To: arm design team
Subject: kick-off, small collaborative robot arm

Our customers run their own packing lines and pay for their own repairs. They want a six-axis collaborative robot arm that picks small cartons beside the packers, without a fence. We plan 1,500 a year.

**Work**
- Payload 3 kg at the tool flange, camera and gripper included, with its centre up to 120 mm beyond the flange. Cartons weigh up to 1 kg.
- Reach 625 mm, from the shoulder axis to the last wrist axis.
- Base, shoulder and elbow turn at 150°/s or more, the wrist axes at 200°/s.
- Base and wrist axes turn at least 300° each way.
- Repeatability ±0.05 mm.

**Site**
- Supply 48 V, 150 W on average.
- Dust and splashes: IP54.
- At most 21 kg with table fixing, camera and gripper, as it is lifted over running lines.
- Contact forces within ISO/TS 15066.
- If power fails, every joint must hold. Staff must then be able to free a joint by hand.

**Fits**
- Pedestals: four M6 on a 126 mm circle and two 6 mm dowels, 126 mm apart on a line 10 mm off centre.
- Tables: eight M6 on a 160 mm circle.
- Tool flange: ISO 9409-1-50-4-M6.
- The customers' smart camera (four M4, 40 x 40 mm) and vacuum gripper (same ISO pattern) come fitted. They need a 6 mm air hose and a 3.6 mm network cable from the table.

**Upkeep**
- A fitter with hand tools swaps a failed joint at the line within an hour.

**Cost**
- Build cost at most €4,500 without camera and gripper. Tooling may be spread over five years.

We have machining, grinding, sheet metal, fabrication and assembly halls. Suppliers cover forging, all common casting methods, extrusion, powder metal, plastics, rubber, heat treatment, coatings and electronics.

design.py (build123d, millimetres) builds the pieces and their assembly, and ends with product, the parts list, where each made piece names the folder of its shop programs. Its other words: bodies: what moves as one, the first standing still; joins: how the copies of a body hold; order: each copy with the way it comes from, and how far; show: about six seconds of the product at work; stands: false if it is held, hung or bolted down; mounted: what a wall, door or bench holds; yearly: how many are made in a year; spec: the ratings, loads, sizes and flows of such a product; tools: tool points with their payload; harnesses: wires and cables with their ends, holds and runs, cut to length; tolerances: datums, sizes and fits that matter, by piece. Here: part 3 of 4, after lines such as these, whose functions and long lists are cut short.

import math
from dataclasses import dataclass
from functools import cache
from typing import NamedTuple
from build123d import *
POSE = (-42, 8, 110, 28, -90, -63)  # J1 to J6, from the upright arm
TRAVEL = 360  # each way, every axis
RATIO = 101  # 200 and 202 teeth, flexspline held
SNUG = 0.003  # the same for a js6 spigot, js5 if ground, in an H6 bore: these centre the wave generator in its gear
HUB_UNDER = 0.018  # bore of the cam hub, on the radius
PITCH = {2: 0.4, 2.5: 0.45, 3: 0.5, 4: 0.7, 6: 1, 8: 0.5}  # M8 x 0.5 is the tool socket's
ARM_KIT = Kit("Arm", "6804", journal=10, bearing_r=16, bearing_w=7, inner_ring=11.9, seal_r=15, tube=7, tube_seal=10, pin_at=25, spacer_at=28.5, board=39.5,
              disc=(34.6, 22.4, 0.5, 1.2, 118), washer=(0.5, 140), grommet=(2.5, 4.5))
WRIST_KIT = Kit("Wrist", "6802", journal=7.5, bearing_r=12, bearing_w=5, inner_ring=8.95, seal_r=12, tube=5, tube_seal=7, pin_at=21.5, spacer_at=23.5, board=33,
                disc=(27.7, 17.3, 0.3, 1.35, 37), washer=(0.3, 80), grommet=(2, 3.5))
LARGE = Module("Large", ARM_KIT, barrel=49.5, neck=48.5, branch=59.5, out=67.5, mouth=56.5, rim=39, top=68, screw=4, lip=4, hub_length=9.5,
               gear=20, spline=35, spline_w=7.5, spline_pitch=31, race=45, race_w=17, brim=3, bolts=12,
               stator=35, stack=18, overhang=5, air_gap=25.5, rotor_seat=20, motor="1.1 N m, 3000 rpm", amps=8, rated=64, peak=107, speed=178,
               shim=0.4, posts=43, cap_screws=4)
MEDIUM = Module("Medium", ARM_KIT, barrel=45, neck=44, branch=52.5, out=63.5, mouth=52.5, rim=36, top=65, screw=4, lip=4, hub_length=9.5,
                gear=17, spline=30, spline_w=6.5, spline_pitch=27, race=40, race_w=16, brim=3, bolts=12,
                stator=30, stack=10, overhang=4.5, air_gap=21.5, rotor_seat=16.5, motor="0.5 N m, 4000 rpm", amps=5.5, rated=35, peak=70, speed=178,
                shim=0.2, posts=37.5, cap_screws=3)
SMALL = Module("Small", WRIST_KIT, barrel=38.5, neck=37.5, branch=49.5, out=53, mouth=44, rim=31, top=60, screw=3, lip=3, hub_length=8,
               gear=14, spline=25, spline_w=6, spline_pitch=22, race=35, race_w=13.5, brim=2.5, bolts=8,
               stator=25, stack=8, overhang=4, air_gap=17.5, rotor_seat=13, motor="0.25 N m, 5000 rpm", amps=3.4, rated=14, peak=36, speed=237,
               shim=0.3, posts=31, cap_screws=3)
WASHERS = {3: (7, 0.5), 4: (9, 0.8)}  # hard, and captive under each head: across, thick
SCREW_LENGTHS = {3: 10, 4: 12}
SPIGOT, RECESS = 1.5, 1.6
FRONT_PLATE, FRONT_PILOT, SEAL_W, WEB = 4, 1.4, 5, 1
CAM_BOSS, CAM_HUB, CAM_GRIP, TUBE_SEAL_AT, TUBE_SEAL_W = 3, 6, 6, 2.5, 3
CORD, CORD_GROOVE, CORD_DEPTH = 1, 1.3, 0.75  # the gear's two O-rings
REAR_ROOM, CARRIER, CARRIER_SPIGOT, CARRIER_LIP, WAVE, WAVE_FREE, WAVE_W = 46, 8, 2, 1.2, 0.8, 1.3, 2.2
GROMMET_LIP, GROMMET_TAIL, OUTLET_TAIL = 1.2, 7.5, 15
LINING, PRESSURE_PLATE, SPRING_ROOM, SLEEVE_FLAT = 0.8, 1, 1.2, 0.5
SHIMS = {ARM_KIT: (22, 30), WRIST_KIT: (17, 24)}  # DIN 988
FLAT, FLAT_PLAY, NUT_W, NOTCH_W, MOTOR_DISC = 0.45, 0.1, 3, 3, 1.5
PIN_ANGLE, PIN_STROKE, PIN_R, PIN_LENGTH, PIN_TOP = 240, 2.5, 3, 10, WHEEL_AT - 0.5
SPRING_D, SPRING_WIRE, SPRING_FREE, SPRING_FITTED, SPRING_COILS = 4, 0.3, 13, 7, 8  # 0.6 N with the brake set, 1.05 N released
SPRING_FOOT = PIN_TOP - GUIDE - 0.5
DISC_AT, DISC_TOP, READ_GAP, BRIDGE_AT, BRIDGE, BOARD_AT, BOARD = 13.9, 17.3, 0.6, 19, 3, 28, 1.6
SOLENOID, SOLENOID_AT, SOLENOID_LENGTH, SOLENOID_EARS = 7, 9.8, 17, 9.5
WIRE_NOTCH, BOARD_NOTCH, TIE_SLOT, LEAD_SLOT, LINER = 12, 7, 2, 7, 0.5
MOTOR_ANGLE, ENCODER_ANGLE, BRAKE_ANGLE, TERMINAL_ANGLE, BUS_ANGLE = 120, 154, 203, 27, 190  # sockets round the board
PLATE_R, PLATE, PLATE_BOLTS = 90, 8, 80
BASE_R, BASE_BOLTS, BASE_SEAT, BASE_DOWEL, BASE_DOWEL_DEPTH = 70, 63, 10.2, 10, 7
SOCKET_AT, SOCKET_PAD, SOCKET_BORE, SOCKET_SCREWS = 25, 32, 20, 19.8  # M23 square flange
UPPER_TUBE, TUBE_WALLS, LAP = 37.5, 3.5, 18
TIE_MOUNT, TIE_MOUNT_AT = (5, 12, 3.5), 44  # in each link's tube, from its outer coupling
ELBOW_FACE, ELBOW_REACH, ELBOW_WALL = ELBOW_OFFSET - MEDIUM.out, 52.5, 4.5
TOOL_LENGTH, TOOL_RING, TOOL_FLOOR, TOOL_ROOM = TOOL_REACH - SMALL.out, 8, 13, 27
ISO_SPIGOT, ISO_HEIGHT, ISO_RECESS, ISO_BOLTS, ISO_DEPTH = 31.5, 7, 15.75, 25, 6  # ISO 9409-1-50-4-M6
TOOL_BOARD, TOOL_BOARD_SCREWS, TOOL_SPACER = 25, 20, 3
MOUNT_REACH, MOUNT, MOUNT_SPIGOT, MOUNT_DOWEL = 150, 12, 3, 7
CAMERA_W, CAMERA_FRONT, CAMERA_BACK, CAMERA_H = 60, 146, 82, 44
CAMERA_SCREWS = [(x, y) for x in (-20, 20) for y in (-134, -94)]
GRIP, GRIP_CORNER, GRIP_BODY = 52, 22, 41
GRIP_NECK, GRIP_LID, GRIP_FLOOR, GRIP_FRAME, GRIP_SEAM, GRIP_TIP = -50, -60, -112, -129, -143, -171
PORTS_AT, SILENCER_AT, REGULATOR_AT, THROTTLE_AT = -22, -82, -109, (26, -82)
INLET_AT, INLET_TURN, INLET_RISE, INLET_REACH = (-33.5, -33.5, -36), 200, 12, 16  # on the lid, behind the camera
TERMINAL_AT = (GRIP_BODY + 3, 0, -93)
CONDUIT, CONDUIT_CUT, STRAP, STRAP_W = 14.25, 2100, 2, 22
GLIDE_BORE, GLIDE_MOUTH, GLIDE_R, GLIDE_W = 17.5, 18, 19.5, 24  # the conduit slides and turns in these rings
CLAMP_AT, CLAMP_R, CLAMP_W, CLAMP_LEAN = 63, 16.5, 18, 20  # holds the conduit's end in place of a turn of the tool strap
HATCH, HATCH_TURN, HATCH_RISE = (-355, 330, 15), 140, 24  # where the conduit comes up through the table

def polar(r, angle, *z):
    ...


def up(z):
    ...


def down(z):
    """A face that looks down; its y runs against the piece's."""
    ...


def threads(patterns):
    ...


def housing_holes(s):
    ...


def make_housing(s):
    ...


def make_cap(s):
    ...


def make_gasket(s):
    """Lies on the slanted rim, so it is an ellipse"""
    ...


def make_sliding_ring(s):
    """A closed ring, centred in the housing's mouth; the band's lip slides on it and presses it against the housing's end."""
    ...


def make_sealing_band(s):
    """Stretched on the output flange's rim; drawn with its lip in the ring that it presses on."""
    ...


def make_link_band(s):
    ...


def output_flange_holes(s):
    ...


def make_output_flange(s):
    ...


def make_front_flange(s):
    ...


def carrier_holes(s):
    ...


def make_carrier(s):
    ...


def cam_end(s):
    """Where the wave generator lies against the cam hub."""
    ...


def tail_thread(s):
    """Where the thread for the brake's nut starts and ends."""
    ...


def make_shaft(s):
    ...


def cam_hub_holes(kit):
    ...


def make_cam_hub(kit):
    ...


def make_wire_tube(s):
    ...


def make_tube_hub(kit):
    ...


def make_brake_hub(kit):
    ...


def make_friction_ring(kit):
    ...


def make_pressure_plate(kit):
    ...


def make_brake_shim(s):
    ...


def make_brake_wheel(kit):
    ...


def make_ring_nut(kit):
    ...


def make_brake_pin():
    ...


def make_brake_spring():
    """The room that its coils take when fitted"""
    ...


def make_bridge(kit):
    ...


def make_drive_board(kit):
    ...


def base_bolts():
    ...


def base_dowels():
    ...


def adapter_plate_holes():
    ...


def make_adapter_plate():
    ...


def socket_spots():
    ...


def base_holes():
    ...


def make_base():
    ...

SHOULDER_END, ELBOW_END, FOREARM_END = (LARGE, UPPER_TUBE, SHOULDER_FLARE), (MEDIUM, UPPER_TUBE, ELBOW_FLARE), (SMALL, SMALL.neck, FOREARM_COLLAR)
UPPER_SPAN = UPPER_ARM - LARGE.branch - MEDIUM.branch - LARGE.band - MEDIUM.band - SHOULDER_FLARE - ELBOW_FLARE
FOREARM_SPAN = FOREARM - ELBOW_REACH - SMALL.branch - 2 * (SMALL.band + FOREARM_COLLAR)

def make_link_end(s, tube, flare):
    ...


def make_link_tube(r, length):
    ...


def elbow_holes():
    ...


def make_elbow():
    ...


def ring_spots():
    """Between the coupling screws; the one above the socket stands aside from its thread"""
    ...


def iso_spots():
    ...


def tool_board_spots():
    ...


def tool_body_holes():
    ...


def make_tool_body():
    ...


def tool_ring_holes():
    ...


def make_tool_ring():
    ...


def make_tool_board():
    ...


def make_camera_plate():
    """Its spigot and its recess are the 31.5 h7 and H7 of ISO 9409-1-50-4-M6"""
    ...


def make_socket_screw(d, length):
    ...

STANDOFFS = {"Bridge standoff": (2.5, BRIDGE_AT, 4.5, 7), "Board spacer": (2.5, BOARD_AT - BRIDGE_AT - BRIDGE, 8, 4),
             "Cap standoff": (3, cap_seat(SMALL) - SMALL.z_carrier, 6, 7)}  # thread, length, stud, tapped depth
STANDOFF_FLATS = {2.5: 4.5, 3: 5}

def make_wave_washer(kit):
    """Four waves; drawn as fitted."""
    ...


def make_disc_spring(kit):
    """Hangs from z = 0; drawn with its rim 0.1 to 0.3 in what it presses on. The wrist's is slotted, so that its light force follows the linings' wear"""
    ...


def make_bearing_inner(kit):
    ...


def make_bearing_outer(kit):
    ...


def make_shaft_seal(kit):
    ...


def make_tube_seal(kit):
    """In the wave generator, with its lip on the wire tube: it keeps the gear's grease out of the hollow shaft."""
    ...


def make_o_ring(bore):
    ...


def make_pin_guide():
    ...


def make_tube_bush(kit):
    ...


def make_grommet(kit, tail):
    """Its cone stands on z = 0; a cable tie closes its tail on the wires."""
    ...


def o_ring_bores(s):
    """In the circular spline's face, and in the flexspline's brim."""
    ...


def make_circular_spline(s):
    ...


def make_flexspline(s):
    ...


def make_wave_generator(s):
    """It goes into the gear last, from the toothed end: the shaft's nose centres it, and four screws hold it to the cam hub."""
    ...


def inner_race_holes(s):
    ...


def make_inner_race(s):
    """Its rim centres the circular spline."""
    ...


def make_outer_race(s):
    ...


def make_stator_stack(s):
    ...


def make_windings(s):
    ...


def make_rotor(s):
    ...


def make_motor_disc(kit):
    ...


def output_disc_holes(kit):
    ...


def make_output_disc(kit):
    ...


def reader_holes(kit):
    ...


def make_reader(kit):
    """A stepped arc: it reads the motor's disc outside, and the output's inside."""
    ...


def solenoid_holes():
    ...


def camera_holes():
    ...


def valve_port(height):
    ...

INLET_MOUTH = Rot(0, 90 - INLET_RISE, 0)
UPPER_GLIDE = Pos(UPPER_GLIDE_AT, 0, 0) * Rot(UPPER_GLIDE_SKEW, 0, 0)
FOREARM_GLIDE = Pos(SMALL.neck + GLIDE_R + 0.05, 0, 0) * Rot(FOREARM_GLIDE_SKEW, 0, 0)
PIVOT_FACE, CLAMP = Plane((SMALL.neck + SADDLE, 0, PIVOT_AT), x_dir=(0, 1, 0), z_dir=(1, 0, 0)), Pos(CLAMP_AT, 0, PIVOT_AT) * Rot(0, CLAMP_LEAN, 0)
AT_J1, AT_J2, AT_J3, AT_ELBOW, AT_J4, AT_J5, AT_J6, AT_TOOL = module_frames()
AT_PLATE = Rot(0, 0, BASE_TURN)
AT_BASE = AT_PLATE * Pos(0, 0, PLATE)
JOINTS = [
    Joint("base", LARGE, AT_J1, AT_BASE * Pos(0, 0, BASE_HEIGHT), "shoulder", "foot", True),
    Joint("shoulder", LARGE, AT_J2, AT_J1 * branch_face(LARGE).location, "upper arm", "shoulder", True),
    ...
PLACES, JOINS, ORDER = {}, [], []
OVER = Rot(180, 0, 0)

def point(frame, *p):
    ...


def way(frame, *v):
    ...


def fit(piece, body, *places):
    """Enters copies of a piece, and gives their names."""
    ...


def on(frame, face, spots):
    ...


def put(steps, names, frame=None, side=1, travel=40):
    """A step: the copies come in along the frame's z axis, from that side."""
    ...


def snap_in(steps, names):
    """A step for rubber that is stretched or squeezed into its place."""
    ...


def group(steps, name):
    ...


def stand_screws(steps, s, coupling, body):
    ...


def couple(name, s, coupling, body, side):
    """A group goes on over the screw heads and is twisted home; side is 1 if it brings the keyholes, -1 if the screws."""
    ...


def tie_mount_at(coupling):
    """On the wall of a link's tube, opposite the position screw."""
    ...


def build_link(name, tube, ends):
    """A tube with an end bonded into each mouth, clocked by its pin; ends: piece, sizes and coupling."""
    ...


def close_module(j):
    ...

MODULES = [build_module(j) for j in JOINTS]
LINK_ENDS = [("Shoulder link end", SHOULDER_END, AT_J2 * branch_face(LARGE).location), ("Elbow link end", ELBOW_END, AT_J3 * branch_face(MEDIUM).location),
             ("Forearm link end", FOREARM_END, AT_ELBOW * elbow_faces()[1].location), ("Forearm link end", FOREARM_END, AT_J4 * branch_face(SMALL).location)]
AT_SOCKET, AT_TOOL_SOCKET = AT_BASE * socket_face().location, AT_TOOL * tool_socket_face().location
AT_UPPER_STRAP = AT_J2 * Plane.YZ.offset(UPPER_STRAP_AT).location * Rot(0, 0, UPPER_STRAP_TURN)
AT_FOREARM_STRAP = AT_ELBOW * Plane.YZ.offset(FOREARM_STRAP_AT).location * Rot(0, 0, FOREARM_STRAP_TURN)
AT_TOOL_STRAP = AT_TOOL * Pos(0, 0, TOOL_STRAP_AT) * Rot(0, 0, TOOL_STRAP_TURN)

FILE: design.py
def build_arm():
    build_link("upper arm", "Upper arm tube", LINK_ENDS[:2])
    build_link("forearm", "Forearm tube", LINK_ENDS[2:])
    steps = group(ORDER, "bend")
    put(steps, fit("Elbow bend", "forearm", AT_ELBOW))
    stand_screws(steps, MEDIUM, JOINTS[2].coupling, "forearm")
    stand_screws(steps, SMALL, LINK_ENDS[2][2], "forearm")

    dowels = fit("Dowel", "foot", *on(AT_PLATE, up(PLATE - 6), base_dowels()))
    steps = group(ORDER, "tool end")
    flange = put(steps, fit("Tool body", "tool", AT_TOOL))
    JOINS.append([put(steps, fit("Dowel", "tool", AT_TOOL * Pos(0, ISO_BOLTS, -MOUNT_DOWEL)), AT_TOOL, -1), flange, "press"])
    put(steps, fit("Tool board spacer", "tool", *on(AT_TOOL, up(TOOL_FLOOR), tool_board_spots())), AT_TOOL)
    put(steps, fit("Tool board", "tool", AT_TOOL * Pos(0, 0, TOOL_FLOOR + TOOL_SPACER)), AT_TOOL)
    put(steps, fit("Screw M2.5x10", "tool", *on(AT_TOOL, up(TOOL_FLOOR + TOOL_SPACER + BOARD), tool_board_spots())), AT_TOOL)
    put(steps, fit("Tool socket", "tool", AT_TOOL_SOCKET), AT_TOOL_SOCKET)
    put(steps, fit("Tool ring", "tool", AT_TOOL), AT_TOOL)
    put(steps, fit("Countersunk screw M2.5x12", "tool", *on(AT_TOOL, up(TOOL_LENGTH - 0.2), ring_spots())), AT_TOOL)
    stand_screws(steps, SMALL, JOINTS[5].coupling, "tool")

    steps = group(ORDER, "foot")
    put(steps, fit("Base", "foot", AT_BASE))
    stand_screws(steps, LARGE, JOINTS[0].coupling, "foot")

    plate = put(ORDER, fit("Adapter plate", "foot", AT_PLATE))
    put(ORDER, dowels, AT_PLATE)
    JOINS.extend([dowel, plate, "press"] for dowel in dowels)
    put(ORDER, ["@foot"], AT_BASE)
    put(ORDER, fit("Screw M6x18", "foot", *on(AT_BASE, up(BASE_SEAT), base_bolts())), AT_BASE, travel=90)
    j1, j2, j3, j4, j5, j6 = JOINTS
    couple(j1.name, LARGE, j1.coupling, "foot", 1)
    put(ORDER, fit("Base socket", "foot", AT_SOCKET), AT_SOCKET)
    put(ORDER, fit("Screw M2.5x8", "foot", *on(AT_SOCKET, up(3), socket_spots())), AT_SOCKET)
    couple(j2.name, LARGE, j2.coupling, "shoulder", 1)
    couple("upper arm", LARGE, LINK_ENDS[0][2], "upper arm", 1)
    couple(j3.name, MEDIUM, LINK_ENDS[1][2], "upper arm", -1)
    couple("bend", MEDIUM, j3.coupling, "forearm", -1)
    couple("forearm", SMALL, LINK_ENDS[2][2], "forearm", 1)
    couple(j4.name, SMALL, LINK_ENDS[3][2], "forearm", -1)
    couple(j5.name, SMALL, j4.coupling, "inner wrist", -1)
    couple(j6.name, SMALL, j5.coupling, "outer wrist", -1)
    couple("tool end", SMALL, j6.coupling, "tool", -1)
    for j in JOINTS:
        close_module(j)
    for (_, (s, *_), coupling), body in zip(LINK_ENDS, ("upper arm", "upper arm", "forearm", "forearm")):
        snap_in(ORDER, fit(f"{s.name} link band", body, coupling))


AT_INLET = AT_TOOL * Pos(*INLET_AT) * Rot(0, 0, INLET_TURN)
GRIPPER_PARTS = {"Gripper body": AT_TOOL, "Cushion frame": AT_TOOL, "Gripper cushion": AT_TOOL, "Gripper valve": AT_TOOL, "Air inlet": AT_INLET,
                 "Air exhaust": AT_TOOL * valve_port(SILENCER_AT), "Air regulator": AT_TOOL * valve_port(REGULATOR_AT), "Gripper terminal": AT_TOOL,
                 "Gripper throttle": AT_TOOL * Plane.XZ.offset(GRIP_BODY).location * Pos(*THROTTLE_AT)}

def add_equipment():
    steps = group(ORDER, "camera")
    put(steps, fit("Camera plate", "tool", AT_TOOL))
    put(steps, fit("Camera back", "tool", AT_TOOL) + fit("Camera front", "tool", AT_TOOL), AT_TOOL, -1)
    put(steps, fit("Screw M4x12", "tool", *on(AT_TOOL, up(-5), CAMERA_SCREWS)), AT_TOOL)
    put(ORDER, ["@camera"], AT_TOOL, -1)
    put(ORDER, fit("Gripper neck", "tool", AT_TOOL), AT_TOOL, -1)
    put(ORDER, fit("Screw M6x25", "tool", *on(AT_TOOL, down(-MOUNT - 6), iso_spots())), AT_TOOL, -1, 60)
    put(ORDER, [fit(piece, "tool", place)[0] for piece, place in GRIPPER_PARTS.items()], AT_TOOL, -1, 20)
    put(ORDER, fit("Box", "tool", AT_TOOL), AT_TOOL, -1, 15)  # it only touches the cushion; in use the vacuum holds it
    swivel = fit("Swivel saddle", "tool", AT_TOOL_STRAP) + fit("Swivel clamp", "swivel", AT_TOOL_STRAP)
    for piece, body, place, link, holder in (("Upper arm strap", "upper arm", AT_UPPER_STRAP, "Upper arm tube-1", fit("Upper arm glide ring", "upper arm", AT_UPPER_STRAP)),
                                             ("Forearm strap", "forearm", AT_FOREARM_STRAP, "Forearm tube-1", fit("Forearm glide ring", "forearm", AT_FOREARM_STRAP)),
                                             ("Tool strap", "tool", AT_TOOL_STRAP, "Tool body-1", swivel)):
        put(ORDER, holder, place * Plane.YZ.location)
        ORDER.append({"put": fit(piece, body, place), "in_place": "wound"})
        JOINS.extend([piece + "-1", held, "tie"] for held in (link, holder[0]))
    put(ORDER, fit("Tool plug", "tool", AT_TOOL_SOCKET), AT_TOOL_SOCKET, travel=12)
    put(ORDER, fit("Base plug", "foot", AT_SOCKET), AT_SOCKET)


build_arm()
add_equipment()


# ================================================================ wiring
# 48 V (extra-low voltage; the socket's shell bonds the base) comes from the control box behind a slow 10 A fuse: 150 W on average, 21 A for a second or two
# It enters at the base socket and runs from board to board through the hollow joints, fine-stranded in PTFE. As far as wrist 1 each pole is two AWG20 (14 A together),
# crimped into one twin ferrule 2 x 0.5 at a terminal; behind the slow 5 A fuse at each wrist board's inlet it is one AWG22 (6.6 A). The tool board has a 1 A fuse.
# The CAN pair is twisted from plug to plug at a lay of 15, and then laid up loosely with the power wires; it ends in 120 ohms in the box and on the tool board.
# The box has a brake chopper, on the arm's side of its fuse and stop contacts and fed from there: over 52 V it switches a 2 ohm, 200 W resistor across the rail,
# and under 50 V off again. That takes up to 1350 W whenever the motors lower or slow the arm, and keeps the boards under their diodes' 54 V
# The box's stop button slows the motors over the bus; 0.5 s later two timed contacts take the arm's rail off the supply and lay it on that resistor
# This pulls the rail under 38 V, where each board's 12 V converter shuts off by its own enable pin: the gates and the brake switch go dead
# whatever the controller does, and the springs lift the six brake pins into their wheels. The box charges the rail's 900 uF through a resistor before it closes again.
# Each drive board: a three-phase bridge for its motor (J5), with bulk capacitors, and current read both ways in two legs; 12 V for the gates; 3.3 V for controller and
# both encoders (J6); and the brake switch (J7) behind a slow 0.375 A fuse, which gives the solenoid 48 V, 1 A for 20 ms, and then holds it at 16% duty, 1.2 W.
# Tool board: 24 V 0.6 A, four digital and two analogue channels at the M8 socket; one of them switches the gripper's valve.
# The camera's cable (Ethernet, with its power) and the gripper's air run outside, in the conduit.
ENCODER_NETS = ["+3V3", "GND", "SCK", "MISO", "CS_MOTOR", "CS_OUTPUT"]
TOOL_NETS = ["GND", "+24V", "IO0", "IO1", "IO2", "IO3", "AI0", "AI1"]
CORE_COLOURS = ["white", "brown", "green", "yellow", "grey", "pink", "blue", "red"]
# Each joint's feed: wires a pole, their size, amps in all
FEEDS = {"base": (2, "AWG20", 10), "shoulder": (2, "AWG20", 10), "elbow": (2, "AWG20", 8), "wrist 1": (2, "AWG20", 5),
         "wrist 2": (1, "AWG22", 4), "wrist 3": (1, "AWG22", 2.3), "tool": (1, "AWG22", 0.5)}
TUBE_CUTS = {LARGE: 144, MEDIUM: 142, SMALL: 122}  # from tie to tie; a full turn needs 142 of AWG20, 121 of AWG22
TUBE_TAILS, BRANCH_TAILS = {ARM_KIT: (28, 28), WRIST_KIT: (23, 22)}, {ARM_KIT: (20, 31), WRIST_KIT: (19, 25)}  # power, bus
LINK_PLUG, LINK_TAIL, PIGTAIL = (-4, 21, 22), 42, 125  # from a link's outer coupling; the pigtail lets the joint stand off while it is plugged
LEAD_CUTS = {LARGE: (52, 25, 20), MEDIUM: (56, 25, 20), SMALL: (46, 21, 16)}  # motor, encoders, brake


def end_on(copy, by, frame, at, out, row=(0, 1, 0), **words):
    return {"on": copy, "by": by, "at": point(frame, *at), "out": way(frame, *out), "row": way(frame, *row), **words}


def socket_of(board, ref, **words):
    return {"board": board, "ref": ref, **words}


def harness(name, after, first, cut, points, last, wires, **cover):
    """One run between two ends, pin for pin; wires: net, kind, amps."""
    return {"name": name, "after": after, "ends": {"a": first, "b": last}, "runs": [{"via": ["a", cut, *points, "b"], **cover}],
            "wires": [[net, f"a.{pin}", f"b.{pin}", kind, amps] for pin, (net, kind, amps) in enumerate(wires, 1)]}


class Side(NamedTuple):
    """One end of a feed: its plugs, its holds and its runs as far as the hold or plug named last, and the way on from there."""
    ends: dict
    holds: dict
    runs: list
    last: str
    points: list = []


def twisted(*via):
    return {"via": list(via), "cover": "twisted"}


def forked(name, power, bus, fork, tails):
    """A power end and a bus end, and their tails to the place where they join."""
    return {name + "_power": power, name + "_bus": bus}, [{"via": [name + "_power", tails[0], fork]}, twisted(name + "_bus", tails[1], fork)]


def tube_side(n):
    """From a board into the grommet in its centre, down the wire tube, and out through the grommet of the joint's output.
    Both are tied on the bench, so only the length between them twists."""
    j, c = JOINTS[n], MODULES[n]
    top, outlet = j.at * Pos(0, 0, j.size.z_carrier + BOARD_AT + BOARD), j.coupling * Pos(0, 0, RECESS) * OVER
    tied = lambda grommet, frame, tail: {"tie": grommet, "at": point(frame, 0, 0, tail - 1.4), "along": way(frame, 0, 0, 1)}
    ends, tails = forked("tube", socket_of(c["board"], "J1", out=way(j.at, *polar(-1, TERMINAL_ANGLE, 0))), socket_of(c["board"], "J3", fitted_in_place=True),
                         "grommet", TUBE_TAILS[j.size.kit])
    return Side(ends, {"grommet": tied(c["grommet"], top, GROMMET_TAIL), "outlet": tied(c["outlet"], outlet, OUTLET_TAIL)},
                [*tails, twisted("grommet", TUBE_CUTS[j.size], "outlet")], "outlet")


def branch_side(n, **when):
    """From a board down its notch, past the stator, and out through the window of the branch."""
    j, c, s = JOINTS[n], MODULES[n], JOINTS[n].size
    edge = {"tie": c["board"], "at": point(j.at, s.kit.board - BOARD_NOTCH + 2.5, 0, s.z_carrier + BOARD_AT + BOARD / 2), "along": way(j.at, 0, -0.8, 1), **when}
    ends, tails = forked("branch", socket_of(c["board"], "J2", **when), socket_of(c["board"], "J4", fitted_in_place=True, **when), "edge", BRANCH_TAILS[s.kit])
    return Side(ends, {"edge": edge}, tails, "edge", [point(j.at, s.stator + 7, 0, s.z_deck + 6), point(j.at, s.stator + 8, 0, 4)])


def link_sides(coupling, link_end, mount, after, through, pigtail):
    """The plug pair in a link's outer end: the half whose wires come through the link and are tied to its wall, and the pigtail's half."""
    half = lambda x, **words: {"plug": end_on(link_end, "Micro-Fit 2x3", coupling, LINK_PLUG, (x, 0, 0), (0, 0, 1), **words)}
    tie = {"tie": mount, "at": point(tie_mount_at(coupling), 0, 0, TIE_MOUNT[2] + 2), "along": way(coupling, 0, 0, 1), "after": after}
    return (Side(half(-1, mates=pigtail + ".plug"), {"mount": tie}, [twisted("plug", LINK_TAIL, "mount")], "mount"),
            Side(half(1, mates=through + ".plug"), {}, [], "plug", [point(coupling, 19, 8, 18), point(coupling, 12, -4, 4)]))


def feed(name, joint, after, a, cut, b, *between):
    """Power and bus from one side to the other. The two wires of a pole share a terminal, and have a contact each in a link's plug."""
    count, size, amps = FEEDS[joint]
    fused = any(end.get("board", "").startswith((WRIST_KIT.name, "Tool")) for end in b.ends.values())
    wires = [("+48V>FEED" if fused else "+48V", "power.1", size + " flex PTFE red", amps / count)] * count + [("GND", "power.2", size + " flex PTFE black", amps / count)] * count
    wires += [("CANH", "bus.1", "AWG26 flex white", 0.05), ("CANL", "bus.2", "AWG26 flex blue", 0.05)]
    pin = lambda side, pole, contact: f"plug.{contact}" if "plug" in side.ends else next(iter(side.ends)).replace("power", pole)
    return {"name": name, "after": after, "ends": a.ends | b.ends, "holds": a.holds | b.holds,
            "runs": [*a.runs, *([twisted(a.last, cut, *a.points, *between, *b.points[::-1], b.last)] if cut else []), *b.runs],
            "wires": [[net, pin(a, pole, contact), pin(b, pole, contact), kind, load] for contact, (net, pole, kind, load) in zip((1, 2, 4, 5, 3, 6), wires)]}


def feeds():
    """Every feed is laid in its joint on the bench. Where two joints meet, its end is led through the neighbour's window while that is held off, and connected
    once the coupling is locked. A link goes on over its feed with its outer end still open, and there the feed plugs into the next joint's pigtail."""
    locked, bench = lambda n: f"Position screw-{n}", [c["last"] for c in MODULES]
    feed_to = lambda joint, *words: feed("Feed to " + joint, joint, *words)
    pins = lambda height: end_on("Base socket-1", "solder", AT_SOCKET, (0, height, -14), (0, 0, -1), (1, 0, 0), pitch=4)
    ends, tails = forked("socket", pins(-3), pins(4), "fork", (29, 29))
    socket = Side(ends, {"fork": {"at": point(AT_SOCKET, 0, 0, -42), "along": way(AT_SOCKET, 0, 0, 1)}}, tails, "fork", [point(AT_BASE, 6, 0, SOCKET_AT + 15)])
    yield feed_to("base", bench[0], socket, 105, tube_side(0))
    yield feed_to("shoulder", bench[1], branch_side(0, after=locked(2)), 61, tube_side(1))
    bend = [point(AT_ELBOW, 14, 0, 12), point(AT_ELBOW, ELBOW_REACH, 0, 0)]
    for n, source, link, cut, between in ((2, branch_side(1), (LINK_ENDS[1][2], "Elbow link end-1", "Tie mount-1", locked(3)), 180, []),
                                          (3, tube_side(2), (LINK_ENDS[3][2], "Forearm link end-2", "Tie mount-2", locked(6)), 190, bend)):
        pigtail = JOINTS[n].name.capitalize() + " pigtail"
        through, onward = link_sides(*link, "Feed to " + JOINTS[n].name, pigtail)
        yield feed_to(JOINTS[n].name, bench[n - 1], source, cut, through, *between)
        yield feed(pigtail, JOINTS[n].name, bench[n], onward, PIGTAIL, branch_side(n))
    for n, after in ((4, locked(8)), (5, locked(9))):
        yield feed_to(JOINTS[n].name, bench[n - 1], tube_side(n - 1), 49, branch_side(n, after=after))
    ends, tails = forked("tool", socket_of("Tool board-1", "J1"), socket_of("Tool board-1", "J2"), "outlet", (55, 55))
    yield feed_to("tool", bench[5], tube_side(5), None, Side(ends, {}, tails, "outlet"))


def module_leads(j, c):
    s, k, rear = j.size, j.size.kit, j.at * Pos(0, 0, j.size.z_carrier)
    motor, encoders, brake = LEAD_CUTS[s]
    name, turned_to = j.name.capitalize(), lambda angle: rear * Rot(0, 0, angle)
    coil = (s.stator - 3.3, 0, s.z_stack + s.stack + s.overhang - s.z_carrier)
    return [harness(name + " motor", c["windings"], end_on(c["windings"], "lead", turned_to(MOTOR_ANGLE), coil, (0, 0, 1), (0, -1, 0), pitch=2.4), motor, [],
                    socket_of(c["board"], "J5", after=c["last"]), [(phase, f"{'AWG22' if s is SMALL else 'AWG20'} flex PTFE {colour}", s.amps) for phase, colour in zip("UVW", ("red", "yellow", "black"))]),
            harness(name + " encoders", c["last"], end_on(c["reader"], "lead", turned_to(ENCODER_ANGLE + 8), (k.reader, 0, DISC_AT + 1.2), (1, 0, 0), pitch=1), encoders, [],
                    socket_of(c["board"], "J6"), [(net, "AWG30 PTFE " + colour, 0.05) for net, colour in zip(ENCODER_NETS, CORE_COLOURS)]),
            harness(name + " brake", c["last"], end_on(c["solenoid"], "lead", c["brake"], (0, -SOLENOID, SOLENOID_AT + 2.2), (0, -1, 0), (1, 0, 0), pitch=1.2), brake, [], socket_of(c["board"], "J7"),
                    [("COIL", "AWG28 flex red", 0.16), ("BRAKE", "AWG28 flex blue", 0.16)])]


def tool_wires():
    x, y, z = TERMINAL_AT
    valve = {"name": "Valve cable", "after": "Tool plug-1",
             "ends": {"a": end_on("Tool socket-1", "M8 8", AT_TOOL_SOCKET, (0, -15, 17.5), (0, 0, 1), (1, 0, 0), drawn="Tool plug-1", exit=way(AT_TOOL_SOCKET, 0, -1, 0)),
                      "b": end_on("Gripper terminal-1", "ferrule", AT_TOOL, (x, y + 5, z), (0, 1, 0), (0, 0, 1), pitch=5)},
             "runs": [["a", 160, point(AT_TOOL, 5, 56, -45), point(AT_TOOL, 36, 44, z + 6), "b"]],
             "cables": [{"kind": "2x0.14 robot cable", "d": 3.2, "from": "a", "to": "b", "cores": [["+24V", "2", "1", "brown", 0.1], ["IO0", "3", "2", "blue", 0.1]]}]}
    return [harness("Tool port", "Tool socket-1", end_on("Tool socket-1", "lead", AT_TOOL_SOCKET, (0, 0, -8), (0, 0, -1), (-1, 0, 0), pitch=0.8), 28, [], socket_of("Tool board-1", "J3"),
                    [(net, "AWG30 PTFE " + colour, 0.3) for net, colour in zip(TOOL_NETS, CORE_COLOURS)]), valve]


def dress_pack():
    """Air hose and camera cable in one corrugated conduit. Only its end is clamped, in the swivel on the tool strap. It slides and turns in the rings
    of the two other straps, and a turning axis draws what it needs from the service loop behind the base. With the elbow folded backward, or a
    wrist axis half a turn and more from the work's pose, it bends tighter than a conduit should."""
    through = lambda glide: [point(glide, 0, 0, z) for z in (-GLIDE_W, GLIDE_W)]
    on_tool = lambda *points: [point(AT_TOOL, *p) for p in points]
    service_loop = [[-440, 450, 50], [-350, 600, 50], [-180, 630, 35], [-20, 520, 30], [60, 340, 50], [80, 160, 110], [80, 20, 210]]
    elbow, wrist = [[45, -25, 345], [0, -5, 370], [-65, -23, 383]], [[-170, -200, 404], [-195, -300, 395], [-219, -388, 348], [-206, -415, 290]]
    return {"name": "Dress pack", "after": "Tool strap-1",
            "ends": {"table": {"by": "open", "at": HATCH, "out": way(Rot(0, 0, HATCH_TURN) * Rot(0, -HATCH_RISE, 0), 1, 0, 0)},
                     "air": end_on("Air inlet-1", "fitting", AT_INLET * INLET_MOUTH, (0, 0, INLET_REACH), (0, 0, 1)),
                     "camera": end_on("Camera back-1", "mould", AT_TOOL, (-12, -CAMERA_BACK, -MOUNT - 10), (0, 1, 0), (1, 0, 0))},
            "holds": {"tool": {"by": "Swivel clamp-1", "at": point(AT_TOOL_STRAP * CLAMP, 0, 0, -CLAMP_W / 4), "along": way(AT_TOOL_STRAP * CLAMP, 0, 0, 1)}},
            "runs": [{"via": ["table", CONDUIT_CUT, *service_loop, *through(AT_UPPER_STRAP * UPPER_GLIDE), *elbow, *through(AT_FOREARM_STRAP * FOREARM_GLIDE), *wrist, "tool"],
                      "cover": "conduit 21"},
                     ["tool", 440, *on_tool((-30, -54, 4), (-70, -35, 4), (-140, -5, 6), (-195, -40, -2), (-165, -85, -16), (-100, -65, -26)), "air"],
                     ["tool", 175, *on_tool((-30, -60, 3), (-60, -74, 0), (-66, -70, -16), (-38, -52, -22)), "camera"]],
            "cables": [{"kind": "red PU hose 6x4", "d": 6, "from": "table", "to": "air"}, {"kind": "black Cat6 robot cable", "d": 3.6, "from": "table", "to": "camera", "amps": 0.2}]}


HARNESSES = [*feeds(), *(lead for j, c in zip(JOINTS, MODULES) for lead in module_leads(j, c)), *tool_wires(), dress_pack()]


# ================================================================ list of pieces
ORANGE, BLACK_ALU, WROUGHT = "#f07818 paint", "black anodised", "aluminium 6061-T6"
PIECES = {}


def made(name, material, finish, holes=(), **words):
    PIECES[name] = {"folder": name.lower().replace(" ", "_"), "material": material, "finish": finish, **({"threads": threads(holes)} if threads(holes) else {}), **words}


def bought(name, sold_as, material, finish, grams, holes=(), **words):
    PIECES[name] = {"bought": sold_as, "material": material, "finish": finish, "grams": grams, **({"threads": threads(holes)} if holes else {}), **words}


def thread(male, d, pitch, z0, z1):
    return {"male": male, "d": d, "pitch": pitch, "from": [0, 0, z0], "to": [0, 0, z1]}


def list_module(s, grams):
    n = s.name
    made(f"{n} housing", "aluminium A380", ORANGE, housing_holes(s))
    made(f"{n} cap", "PC-ABS", "#1c1c1c plastic")
    made(f"{n} gasket", "foam", "black rubber")  # closed-cell EPDM
    made(f"{n} sliding ring", "acetal (POM)", "black plastic")
    made(f"{n} sealing band", "rubber NBR", "black rubber")
    made(f"{n} link band", "rubber NBR", "black rubber")
    made(f"{n} output flange", "steel C45", "blackened steel", output_flange_holes(s))
    made(f"{n} front flange", WROUGHT, "aluminium")
    made(f"{n} rear carrier", WROUGHT, "aluminium", carrier_holes(s))
    made(f"{n} motor shaft", "alloy steel 42CrMo4", "bright steel", threads=[thread(True, 2 * s.kit.nut, 1, *tail_thread(s))])
    made(f"{n} wire tube", "stainless steel 304", "stainless steel")
    bought(f"{n} brake shim", "shim ring DIN 988 {} x {} x {}".format(*SHIMS[s.kit], s.shim), "steel", "bright steel", round(s.shim * (2.6 if s.kit is ARM_KIT else 1.8), 1))
    for place, bore in zip(("spline", "brim"), o_ring_bores(s)):
        PIECES[f"{n} {place} O-ring"] = {"bought": f"ORING {2 * bore:g}x{CORD}"}
    gear = f"strain wave reducer, high-torque hat unit {s.gear} with crossed roller bearing, 100 to 1, {s.peak} N m repeated peak, pilot bore {2 * s.brim_bore:g} H6"
    motor = f"frameless torque motor {2 * s.stator} x {s.stack}, bore {2 * s.rotor_seat:g}, 48 V, {s.amps} A, {s.motor}"
    parts = [("circular spline", gear, "ductile iron", "grey steel", ()), ("flexspline", gear, "alloy steel", "bright steel", ()),
             ("wave generator", gear, "bearing steel", "bright steel", ()), ("roller bearing inner ring", gear, "bearing steel", "bright steel", inner_race_holes(s)),
             ("roller bearing outer ring", gear, "bearing steel", "blackened steel", ()), ("stator stack", motor, "electrical steel", "grey steel", ()),
             ("windings", motor, "copper, potted", "copper", ()), ("rotor", motor, "steel ring with neodymium magnets", "nickel", ())]
    for (piece, sold_as, material, finish, holes), weight in zip(parts, grams):
        bought(f"{n} {piece}", sold_as, material, finish, weight, holes)


def list_kit(k):
    n, bore = k.name, round(2 * k.land)
    made(f"{n} tube hub", WROUGHT, "aluminium")
    made(f"{n} cam hub", "steel C45", "bright steel", cam_hub_holes(k))
    made(f"{n} brake hub", "alloy steel 42CrMo4", "blackened steel")
    made(f"{n} brake wheel", "alloy steel 42CrMo4", "bright steel")
    made(f"{n} pressure plate", "spring steel", "blackened steel")
    bought(f"{n} friction ring", f"friction ring {2 * k.sleeve + 0.2:g} x {2 * k.lining:g} x {LINING}, resin-bonded lining, friction 0.35 on steel", "friction lining", "#5a4632 plastic", 0.35)
    made(f"{n} bridge", "aluminium 5052-H32", "aluminium")
    made(f"{n} drive board", "FR4", "green")
    PIECES[f"{n} bearing inner ring"] = PIECES[f"{n} bearing outer ring"] = {"bought": f"BEARING {k.bearing}"}
    bought(f"{n} shaft seal", f"rotary shaft seal {2 * k.journal:g} x {2 * k.seal_r} x {SEAL_W}, FKM", "rubber FKM", "brown rubber", 3)
    bought(f"{n} tube bush", f"flanged plain bush {bore} x {bore + 2} x 4, polymer", "acetal (POM)", "grey plastic", 0.3)
    bought(f"{n} tube seal", f"rotary shaft seal {2 * k.tube} x {2 * k.tube_seal} x {TUBE_SEAL_W}, without spring, FKM", "rubber FKM", "brown rubber", 1)
    for piece, tail, grams in (("grommet", GROMMET_TAIL, 0.4), ("outlet grommet", OUTLET_TAIL, 0.6)):
        bought(f"{n} {piece}", f"sleeve grommet for a {2 * k.grommet[1]:g} mm hole, bore {2 * k.grommet[0]:g}, {tail:g} long, 1.6 mm panel", "rubber NBR", "black rubber", grams)
    bought(f"{n} bearing wave washer", f"wave washer for bearing {k.bearing}, four waves, {k.washer[0]} thick, {WAVE_FREE} free, {k.washer[1]} N at {WAVE}", "spring steel", "steel",
           0.8 if k is ARM_KIT else 0.3, flexible=True)
    bought(f"{n} brake disc spring", "slotted " * (k is WRIST_KIT) + "ball bearing disc spring {} x {} x {}, {} free, {} N".format(*k.disc), "spring steel", "blackened steel",
           2.1 if k is ARM_KIT else 0.7, flexible=True)
    made(f"{n} ring nut", "mild steel S235", "blackened steel", threads=[thread(False, 2 * k.nut, 1, 0, NUT_W)])
    bought(f"{n} motor encoder disc", f"magnetic encoder ring {2 * k.motor_disc:g}, 19 bit", "steel with bonded ferrite", "dark grey", 5)
    bought(f"{n} output encoder disc", f"magnetic encoder ring {2 * k.output_disc}, absolute 17 bit, for two set screws", "aluminium with bonded ferrite", "dark grey", 3,
           output_disc_holes(k))
    bought(f"{n} encoder reader", f"two-track encoder reader {2 * k.reader:g}, 3.3 V, SPI", "FR4", "green", 4, reader_holes(k))


def list_pieces():
    list_module(LARGE, (95, 65, 85, 275, 270, 161, 110, 113))
    list_module(MEDIUM, (60, 50, 50, 195, 205, 68, 70, 54))
    list_module(SMALL, (40, 32, 34, 120, 150, 40, 43, 33))
    list_kit(ARM_KIT)
    list_kit(WRIST_KIT)
    made("Adapter plate", WROUGHT, "aluminium", adapter_plate_holes())
    made("Base", "aluminium A356", "black paint", base_holes())
    made("Elbow bend", "aluminium A356", ORANGE, elbow_holes())
    for name in ("Upper arm tube", "Forearm tube", "Shoulder link end", "Elbow link end"):
        made(name, WROUGHT, ORANGE)
    made("Forearm link end", WROUGHT, BLACK_ALU)
    made("Tool body", WROUGHT, BLACK_ALU, tool_body_holes())
    made("Tool ring", WROUGHT, BLACK_ALU, tool_ring_holes())
    made("Tool board", "FR4", "green")
    made("Camera plate", WROUGHT, "aluminium")
    made("Brake pin", "steel C45", "bright steel")
    made("Brake spring", "stainless steel 304", "stainless steel")
    standard = {"Cap screw": "ISO4762 M3x8", "Countersunk screw M2.5x6": "ISO10642 M2.5x6", "Countersunk screw M2.5x12": "ISO10642 M2.5x12", "Set screw": "ISO4026 M2x4",
                "Dowel": "ISO2338 6x12", "Bridge dowel": "ISO2338 3x28", "Clocking pin": "ISO2338 3x6"}
    standard |= {name: name.replace("Screw", "ISO4762") for name in PLACES if name.startswith("Screw")}
    PIECES.update({name: {"bought": sold_as} for name, sold_as in standard.items()})
    for name in ("Cap screw", "Screw M6x18"):
        PIECES[name]["finish"] = "stainless steel"
    bought("Position screw", "socket screw M2.5x5 with a large low head, 7 x 1.5", "steel", "blackened steel", 0.6, threads=[thread(True, 2.5, PITCH[2.5], 0, -5)])
    for d, (across, thick) in WASHERS.items():
        bought(f"Coupling screw M{d}", f"hexagon screw with captive washer ISO 10644, M{d} x {SCREW_LENGTHS[d]}, 10.9, washer {across} x {thick} of 300 HV", "steel", "blackened steel",
               2.1 if d == 4 else 1, threads=[thread(True, d, PITCH[d], 0, thick - SCREW_LENGTHS[d])])
    bought("Tie mount", "cable tie mount 12 x 5, nylon", "PA6", "white plastic", 0.2)
    bought("Sealing washer", "bonded sealing washer 3.05 x 6.35 x 1.2", "steel with NBR lip", "zinc steel", 0.2)
    bought("Notch liner", "nylon wear strip 9 x 0.5", "PA6", "white plastic", 0.1)
    for (name, (d, length, stud, tapped)), grams in zip(STANDOFFS.items(), (2, 1, 7)):
        bought(name, f"hexagon standoff M{d} x {length:g}, {STANDOFF_FLATS[d]} across flats, male and female", "brass", "nickel", grams,
               threads=[thread(True, d, PITCH[d], 0, -stud), thread(False, d, PITCH[d], length, length - tapped)])
    bought("Brake pin guide", "drill bush DIN 179 A 6 x 10, hardened and ground", "hardened steel", "bright steel", 4)
    bought("Tool board spacer", "spacer sleeve 2.7 x 5 x 3, nylon", "PA6", "white plastic", 0.05)
    solenoid = "tubular push solenoid 14 x 17 with through plunger, 48 ohms, stroke 2.5: 1.9 N at full stroke on a 48 V pulse, 3 N held at 1.2 W"
    bought("Brake solenoid", solenoid, "steel and copper", "nickel", 15, solenoid_holes())
    bought("Solenoid plunger", solenoid, "steel", "steel", 3)
    bought("Base socket", "M23 flange socket, 6 poles, 30 A, IP67", "nickel-plated brass", "nickel", 45, threads=[thread(True, 23, 1, 7, 18)])
    bought("Base plug", "M23 cable plug, 6 poles, 30 A, of the arm's cable", "nickel-plated brass", "nickel", 90, threads=[thread(False, 23, 1, 7, 18)])
    bought("Tool socket", "M8 panel socket, 8 pins, 30 V, 1.5 A, with leads", "nickel-plated brass", "nickel", 7, threads=[thread(True, 8, 0.5, 0, -8), thread(True, 8, 1, 4, 10.5)])
    bought("Tool plug", "M8 angled plug, 8 pins, moulded on its cable", "TPU and brass", "black plastic", 8, threads=[thread(False, 8, 1, 4, 10.5)])
    camera = "smart camera with ring light, power over Ethernet"
    bought("Camera back", camera, "aluminium", "#3a2420 paint", 110, camera_holes())
    bought("Camera front", camera, "aluminium", "#1565c0 paint", 130)
    bought("Gripper neck", "gripper coupling, robot side, ISO 9409-1-50-4-M6", "aluminium", BLACK_ALU, 110, threads=[thread(False, 66, 1.5, GRIP_NECK, GRIP_NECK + 12)])
    gripper = "vacuum cushion gripper 104 with ejector and 24 V valve"
    finishes = (BLACK_ALU, "aluminium", "black rubber", "#e4dcd4 plastic", "nickel", "brass", "nickel", "#2e9a6a plastic", "nickel")
    materials = ("aluminium", "aluminium", "foam", "PA6", "brass", "brass", "brass", "PA6", "brass")
    for name, material, finish, grams in zip(GRIPPER_PARTS, materials, finishes, (620, 25, 70, 60, 12, 10, 12, 5, 6)):
        bought(name, gripper, material, finish, grams)
    PIECES["Gripper body"]["threads"] = [thread(True, 66, 1.5, GRIP_NECK, GRIP_NECK + 10)]
    bought("Box", "carton 84 x 49 x 24", "card", "#d81e3c paint", 28, prop=True)
    bought("Upper arm glide ring", f"glide ring, bore {2 * GLIDE_BORE:g}, angled on a saddle", "acetal (POM)", "black plastic", 11)
    bought("Forearm glide ring", f"glide ring, bore {2 * GLIDE_BORE:g}, with a foot", "acetal (POM)", "black plastic", 9)
    for name, grams in (("Swivel saddle", 3), ("Swivel clamp", 5)):
        bought(name, f"swivel holder, clamp {2 * CONDUIT:g} on a saddle, free to turn", "PA6", "black plastic", grams)
    for name in ("Upper arm strap", "Forearm strap", "Tool strap"):
        bought(name, f"hook-and-loop strap, {name.lower()[:-6]} length", "fabric", "black fabric", 10)


list_pieces()


def close_fits():
    """The cam hub's press fit, and the seats that centre the wave generator; each band counts from its size as drawn"""
    held = lambda *seats: {"features": [{"at": [-r, 0, z], "size": band} for r, z, band in seats]}
    for k in (ARM_KIT, WRIST_KIT):
        yield f"{k.name} cam hub", held((k.nose - HUB_UNDER, CAM_HUB / 2, "JS7"))
    for s in (LARGE, MEDIUM, SMALL):
        face = s.z_shoulder - FRONT_PLATE
        yield f"{s.name} motor shaft", held((s.kit.nose - SNUG, cam_end(s), "js5"))
        yield f"{s.name} front flange", held((s.race - SNUG, face + FRONT_PLATE / 2, "js6"), (s.brim_bore - SNUG, face - FRONT_PILOT / 2, "js6"))
        yield f"{s.name} rear carrier", held((s.sleeve - SNUG, s.z_deck - CARRIER_SPIGOT / 2, "js6"))
        yield f"{s.name} housing", held((s.race, face, "H6"), (s.sleeve, s.z_deck - CARRIER_SPIGOT, "H6"))


# ================================================================ motion
def motion(j, c, angle):
    """A module's axis, its rotor geared to it, and its brake pin."""
    s, rotor, pin = j.size, j.name + " rotor", j.name + " brake pin"
    line = {"type": "hinge", "at": point(j.at, 0, 0, 0), "axis": way(j.at, 0, 0, 1)}
    parent, child = (j.output, j.body) if j.inward else (j.body, j.output)
    return {
        "joints": [{"name": j.name, "on": parent, "moves": child, **line, "range": [-TRAVEL - angle, TRAVEL - angle]},
                   {"name": rotor, "on": j.body, "moves": rotor, **line},
                   {"name": pin, "type": "slide", "on": j.body, "moves": pin, "at": point(c["brake"], 0, 0, 0), "axis": line["axis"], "range": [0, PIN_STROKE]}],
        "couples": [{"follows": rotor, "drive": j.name, "ratio": -RATIO if j.inward else RATIO, "between": [c["cam"], c["flexspline" if j.inward else "spline"]], "unit": True}],
        "drives": [{"joint": j.name, "by": [c["stator"], c["rotor"]], "rated": s.rated, "peak": s.peak, "speed": s.speed, "brake": True}],
        # The pins are drawn released, as under power.
        "stops": [{"joint": pin, "at": end, "between": [c["plunger"], c["solenoid"]]} for end in (0, PIN_STROKE)],
        "springs": [{"copy": c["spring"], "from": [j.body, point(c["brake"], 0, 0, SPRING_FOOT)], "to": [pin, point(c["brake"], 0, 0, SPRING_FOOT + SPRING_FITTED)]}],
    }


MOTION = [motion(*entry) for entry in zip(JOINTS, MODULES, POSE)]
MOTION[-1]["joints"].append({"name": "swivel", "type": "hinge", "on": "tool", "moves": "swivel", "at": point(AT_TOOL_STRAP, *PIVOT_FACE.origin), "axis": way(AT_TOOL_STRAP, 1, 0, 0),
                             "slack": True})  # it turns freely, and follows the conduit's pull


def move(seconds, *angles):
    return {"move": {j.name: a for j, a in zip(JOINTS, angles)}, "seconds": seconds}


def copies(piece, shape):
    return [place * shape for place in PLACES[piece]]


if __name__ == "__main__":
    assembly = Compound(children=[
        *copies("Adapter plate", make_adapter_plate()),  # Adapter plate
        *copies("Base", make_base()),  # Base
        *copies("Upper arm tube", make_link_tube(UPPER_TUBE, UPPER_SPAN)),  # Upper arm tube
        *copies("Forearm tube", make_link_tube(SMALL.neck, FOREARM_SPAN)),  # Forearm tube
        *copies("Shoulder link end", make_link_end(*SHOULDER_END)),  # Shoulder link end
        *copies("Elbow link end", make_link_end(*ELBOW_END)),  # Elbow link end
        *copies("Forearm link end", make_link_end(*FOREARM_END)),  # Forearm link end
        *copies("Elbow bend", make_elbow()),  # Elbow bend
        *copies("Tool body", make_tool_body()),  # Tool body
        *copies("Tool ring", make_tool_ring()),  # Tool ring
        *copies("Tool board", make_tool_board()),  # Tool board
        *copies("Camera plate", make_camera_plate()),  # Camera plate
        *copies("Brake pin", make_brake_pin()),  # Brake pin
        *copies("Brake pin guide", make_pin_guide()),  # Brake pin guide
        *copies("Brake spring", make_brake_spring()),  # Brake spring
        *copies("Large brake shim", make_brake_shim(LARGE)),  # Large brake shim
        *copies("Medium brake shim", make_brake_shim(MEDIUM)),  # Medium brake shim
        *copies("Small brake shim", make_brake_shim(SMALL)),  # Small brake shim
        *copies("Large housing", make_housing(LARGE)),  # Large housing
        *copies("Medium housing", make_housing(MEDIUM)),  # Medium housing
        *copies("Small housing", make_housing(SMALL)),  # Small housing
        *copies("Large cap", make_cap(LARGE)),  # Large cap
        *copies("Medium cap", make_cap(MEDIUM)),  # Medium cap
        *copies("Small cap", make_cap(SMALL)),  # Small cap
        *copies("Large gasket", make_gasket(LARGE)),  # Large gasket
        *copies("Medium gasket", make_gasket(MEDIUM)),  # Medium gasket
        *copies("Small gasket", make_gasket(SMALL)),  # Small gasket
        *copies("Large sliding ring", make_sliding_ring(LARGE)),  # Large sliding ring
        *copies("Medium sliding ring", make_sliding_ring(MEDIUM)),  # Medium sliding ring
        *copies("Small sliding ring", make_sliding_ring(SMALL)),  # Small sliding ring
        *copies("Large sealing band", make_sealing_band(LARGE)),  # Large sealing band

        *copies("Medium sealing band", make_sealing_band(MEDIUM)),  # Medium sealing band
        *copies("Small sealing band", make_sealing_band(SMALL)),  # Small sealing band
        *copies("Large link band", make_link_band(LARGE)),  # Large link band
        *copies("Medium link band", make_link_band(MEDIUM)),  # Medium link band
        *copies("Small link band", make_link_band(SMALL)),  # Small link band
        *copies("Large output flange", make_output_flange(LARGE)),  # Large output flange
        *copies("Medium output flange", make_output_flange(MEDIUM)),  # Medium output flange
        *copies("Small output flange", make_output_flange(SMALL)),  # Small output flange
        *copies("Large front flange", make_front_flange(LARGE)),  # Large front flange
        *copies("Medium front flange", make_front_flange(MEDIUM)),  # Medium front flange
        *copies("Small front flange", make_front_flange(SMALL)),  # Small front flange
        *copies("Large rear carrier", make_carrier(LARGE)),  # Large rear carrier
        *copies("Medium rear carrier", make_carrier(MEDIUM)),  # Medium rear carrier
        *copies("Small rear carrier", make_carrier(SMALL)),  # Small rear carrier
        *copies("Large motor shaft", make_shaft(LARGE)),  # Large motor shaft
        *copies("Medium motor shaft", make_shaft(MEDIUM)),  # Medium motor shaft
        *copies("Small motor shaft", make_shaft(SMALL)),  # Small motor shaft
        *copies("Large wire tube", make_wire_tube(LARGE)),  # Large wire tube
        *copies("Medium wire tube", make_wire_tube(MEDIUM)),  # Medium wire tube
        *copies("Small wire tube", make_wire_tube(SMALL)),  # Small wire tube
        *copies("Large circular spline", make_circular_spline(LARGE)),  # Large circular spline
        *copies("Medium circular spline", make_circular_spline(MEDIUM)),  # Medium circular spline
        *copies("Small circular spline", make_circular_spline(SMALL)),  # Small circular spline
        *copies("Large flexspline", make_flexspline(LARGE)),  # Large flexspline
        *copies("Medium flexspline", make_flexspline(MEDIUM)),  # Medium flexspline
        *copies("Small flexspline", make_flexspline(SMALL)),  # Small flexspline
        *copies("Large wave generator", make_wave_generator(LARGE)),  # Large wave generator
        *copies("Medium wave generator", make_wave_generator(MEDIUM)),  # Medium wave generator
        *copies("Small wave generator", make_wave_generator(SMALL)),  # Small wave generator
        *copies("Large roller bearing inner ring", make_inner_race(LARGE)),  # Large roller bearing inner ring
        *copies("Medium roller bearing inner ring", make_inner_race(MEDIUM)),  # Medium roller bearing inner ring
        *copies("Small roller bearing inner ring", make_inner_race(SMALL)),  # Small roller bearing inner ring
        *copies("Large roller bearing outer ring", make_outer_race(LARGE)),  # Large roller bearing outer ring
        *copies("Medium roller bearing outer ring", make_outer_race(MEDIUM)),  # Medium roller bearing outer ring
        *copies("Small roller bearing outer ring", make_outer_race(SMALL)),  # Small roller bearing outer ring
        *copies("Large stator stack", make_stator_stack(LARGE)),  # Large stator stack
        *copies("Medium stator stack", make_stator_stack(MEDIUM)),  # Medium stator stack
        *copies("Small stator stack", make_stator_stack(SMALL)),  # Small stator stack
        *copies("Large windings", make_windings(LARGE)),  # Large windings
        *copies("Medium windings", make_windings(MEDIUM)),  # Medium windings
        *copies("Small windings", make_windings(SMALL)),  # Small windings
        *copies("Large rotor", make_rotor(LARGE)),  # Large rotor
        *copies("Medium rotor", make_rotor(MEDIUM)),  # Medium rotor
        *copies("Small rotor", make_rotor(SMALL)),  # Small rotor
        *copies("Arm tube hub", make_tube_hub(ARM_KIT)),  # Arm tube hub
        *copies("Wrist tube hub", make_tube_hub(WRIST_KIT)),  # Wrist tube hub
        *copies("Arm brake hub", make_brake_hub(ARM_KIT)),  # Arm brake hub
        *copies("Wrist brake hub", make_brake_hub(WRIST_KIT)),  # Wrist brake hub
        *copies("Arm brake wheel", make_brake_wheel(ARM_KIT)),  # Arm brake wheel
        *copies("Wrist brake wheel", make_brake_wheel(WRIST_KIT)),  # Wrist brake wheel
        *copies("Arm pressure plate", make_pressure_plate(ARM_KIT)),  # Arm pressure plate
        *copies("Wrist pressure plate", make_pressure_plate(WRIST_KIT)),  # Wrist pressure plate
        *copies("Arm friction ring", make_friction_ring(ARM_KIT)),  # Arm friction ring
        *copies("Wrist friction ring", make_friction_ring(WRIST_KIT)),  # Wrist friction ring
        *copies("Arm bridge", make_bridge(ARM_KIT)),  # Arm bridge
        *copies("Wrist bridge", make_bridge(WRIST_KIT)),  # Wrist bridge
        *copies("Arm drive board", make_drive_board(ARM_KIT)),  # Arm drive board
        *copies("Wrist drive board", make_drive_board(WRIST_KIT)),  # Wrist drive board
        *copies("Arm bearing inner ring", make_bearing_inner(ARM_KIT)),  # Arm bearing inner ring
        *copies("Wrist bearing inner ring", make_bearing_inner(WRIST_KIT)),  # Wrist bearing inner ring
        *copies("Arm bearing outer ring", make_bearing_outer(ARM_KIT)),  # Arm bearing outer ring
        *copies("Wrist bearing outer ring", make_bearing_outer(WRIST_KIT)),  # Wrist bearing outer ring
        *copies("Arm shaft seal", make_shaft_seal(ARM_KIT)),  # Arm shaft seal
        *copies("Wrist shaft seal", make_shaft_seal(WRIST_KIT)),  # Wrist shaft seal
        *copies("Arm tube bush", make_tube_bush(ARM_KIT)),  # Arm tube bush
        *copies("Wrist tube bush", make_tube_bush(WRIST_KIT)),  # Wrist tube bush
        *copies("Arm grommet", make_grommet(ARM_KIT, GROMMET_TAIL)),  # Arm grommet
        *copies("Arm outlet grommet", make_grommet(ARM_KIT, OUTLET_TAIL)),  # Arm outlet grommet
        *copies("Wrist grommet", make_grommet(WRIST_KIT, GROMMET_TAIL)),  # Wrist grommet
        *copies("Wrist outlet grommet", make_grommet(WRIST_KIT, OUTLET_TAIL)),  # Wrist outlet grommet
        *copies("Arm cam hub", make_cam_hub(ARM_KIT)),  # Arm cam hub
        *copies("Wrist cam hub", make_cam_hub(WRIST_KIT)),  # Wrist cam hub
        *copies("Arm tube seal", make_tube_seal(ARM_KIT)),  # Arm tube seal
        *copies("Wrist tube seal", make_tube_seal(WRIST_KIT)),  # Wrist tube seal
        *copies("Large spline O-ring", make_o_ring(o_ring_bores(LARGE)[0])),  # Large spline O-ring
        *copies("Medium spline O-ring", make_o_ring(o_ring_bores(MEDIUM)[0])),  # Medium spline O-ring
        *copies("Small spline O-ring", make_o_ring(o_ring_bores(SMALL)[0])),  # Small spline O-ring
        *copies("Large brim O-ring", make_o_ring(o_ring_bores(LARGE)[1])),  # Large brim O-ring
        *copies("Medium brim O-ring", make_o_ring(o_ring_bores(MEDIUM)[1])),  # Medium brim O-ring
        *copies("Small brim O-ring", make_o_ring(o_ring_bores(SMALL)[1])),  # Small brim O-ring
        *copies("Arm ring nut", make_ring_nut(ARM_KIT)),  # Arm ring nut
        *copies("Wrist ring nut", make_ring_nut(WRIST_KIT)),  # Wrist ring nut
        *copies("Arm motor encoder disc", make_motor_disc(ARM_KIT)),  # Arm motor encoder disc
        *copies("Wrist motor encoder disc", make_motor_disc(WRIST_KIT)),  # Wrist motor encoder disc
        *copies("Arm output encoder disc", make_output_disc(ARM_KIT)),  # Arm output encoder disc
        *copies("Wrist output encoder disc", make_output_disc(WRIST_KIT)),  # Wrist output encoder disc
        *copies("Arm encoder reader", make_reader(ARM_KIT)),  # Arm encoder reader
        *copies("Wrist encoder reader", make_reader(WRIST_KIT)),  # Wrist encoder reader
        *copies("Arm bearing wave washer", make_wave_washer(ARM_KIT)),  # Arm bearing wave washer
        *copies("Arm brake disc spring", make_disc_spring(ARM_KIT)),  # Arm brake disc spring
        *copies("Wrist bearing wave washer", make_wave_washer(WRIST_KIT)),  # Wrist bearing wave washer
        *copies("Wrist brake disc spring", make_disc_spring(WRIST_KIT)),  # Wrist brake disc spring
        *copies("Screw M2x5", make_socket_screw(2, 5)),  # Screw M2x5
        *copies("Screw M2x10", make_socket_screw(2, 10)),  # Screw M2x10
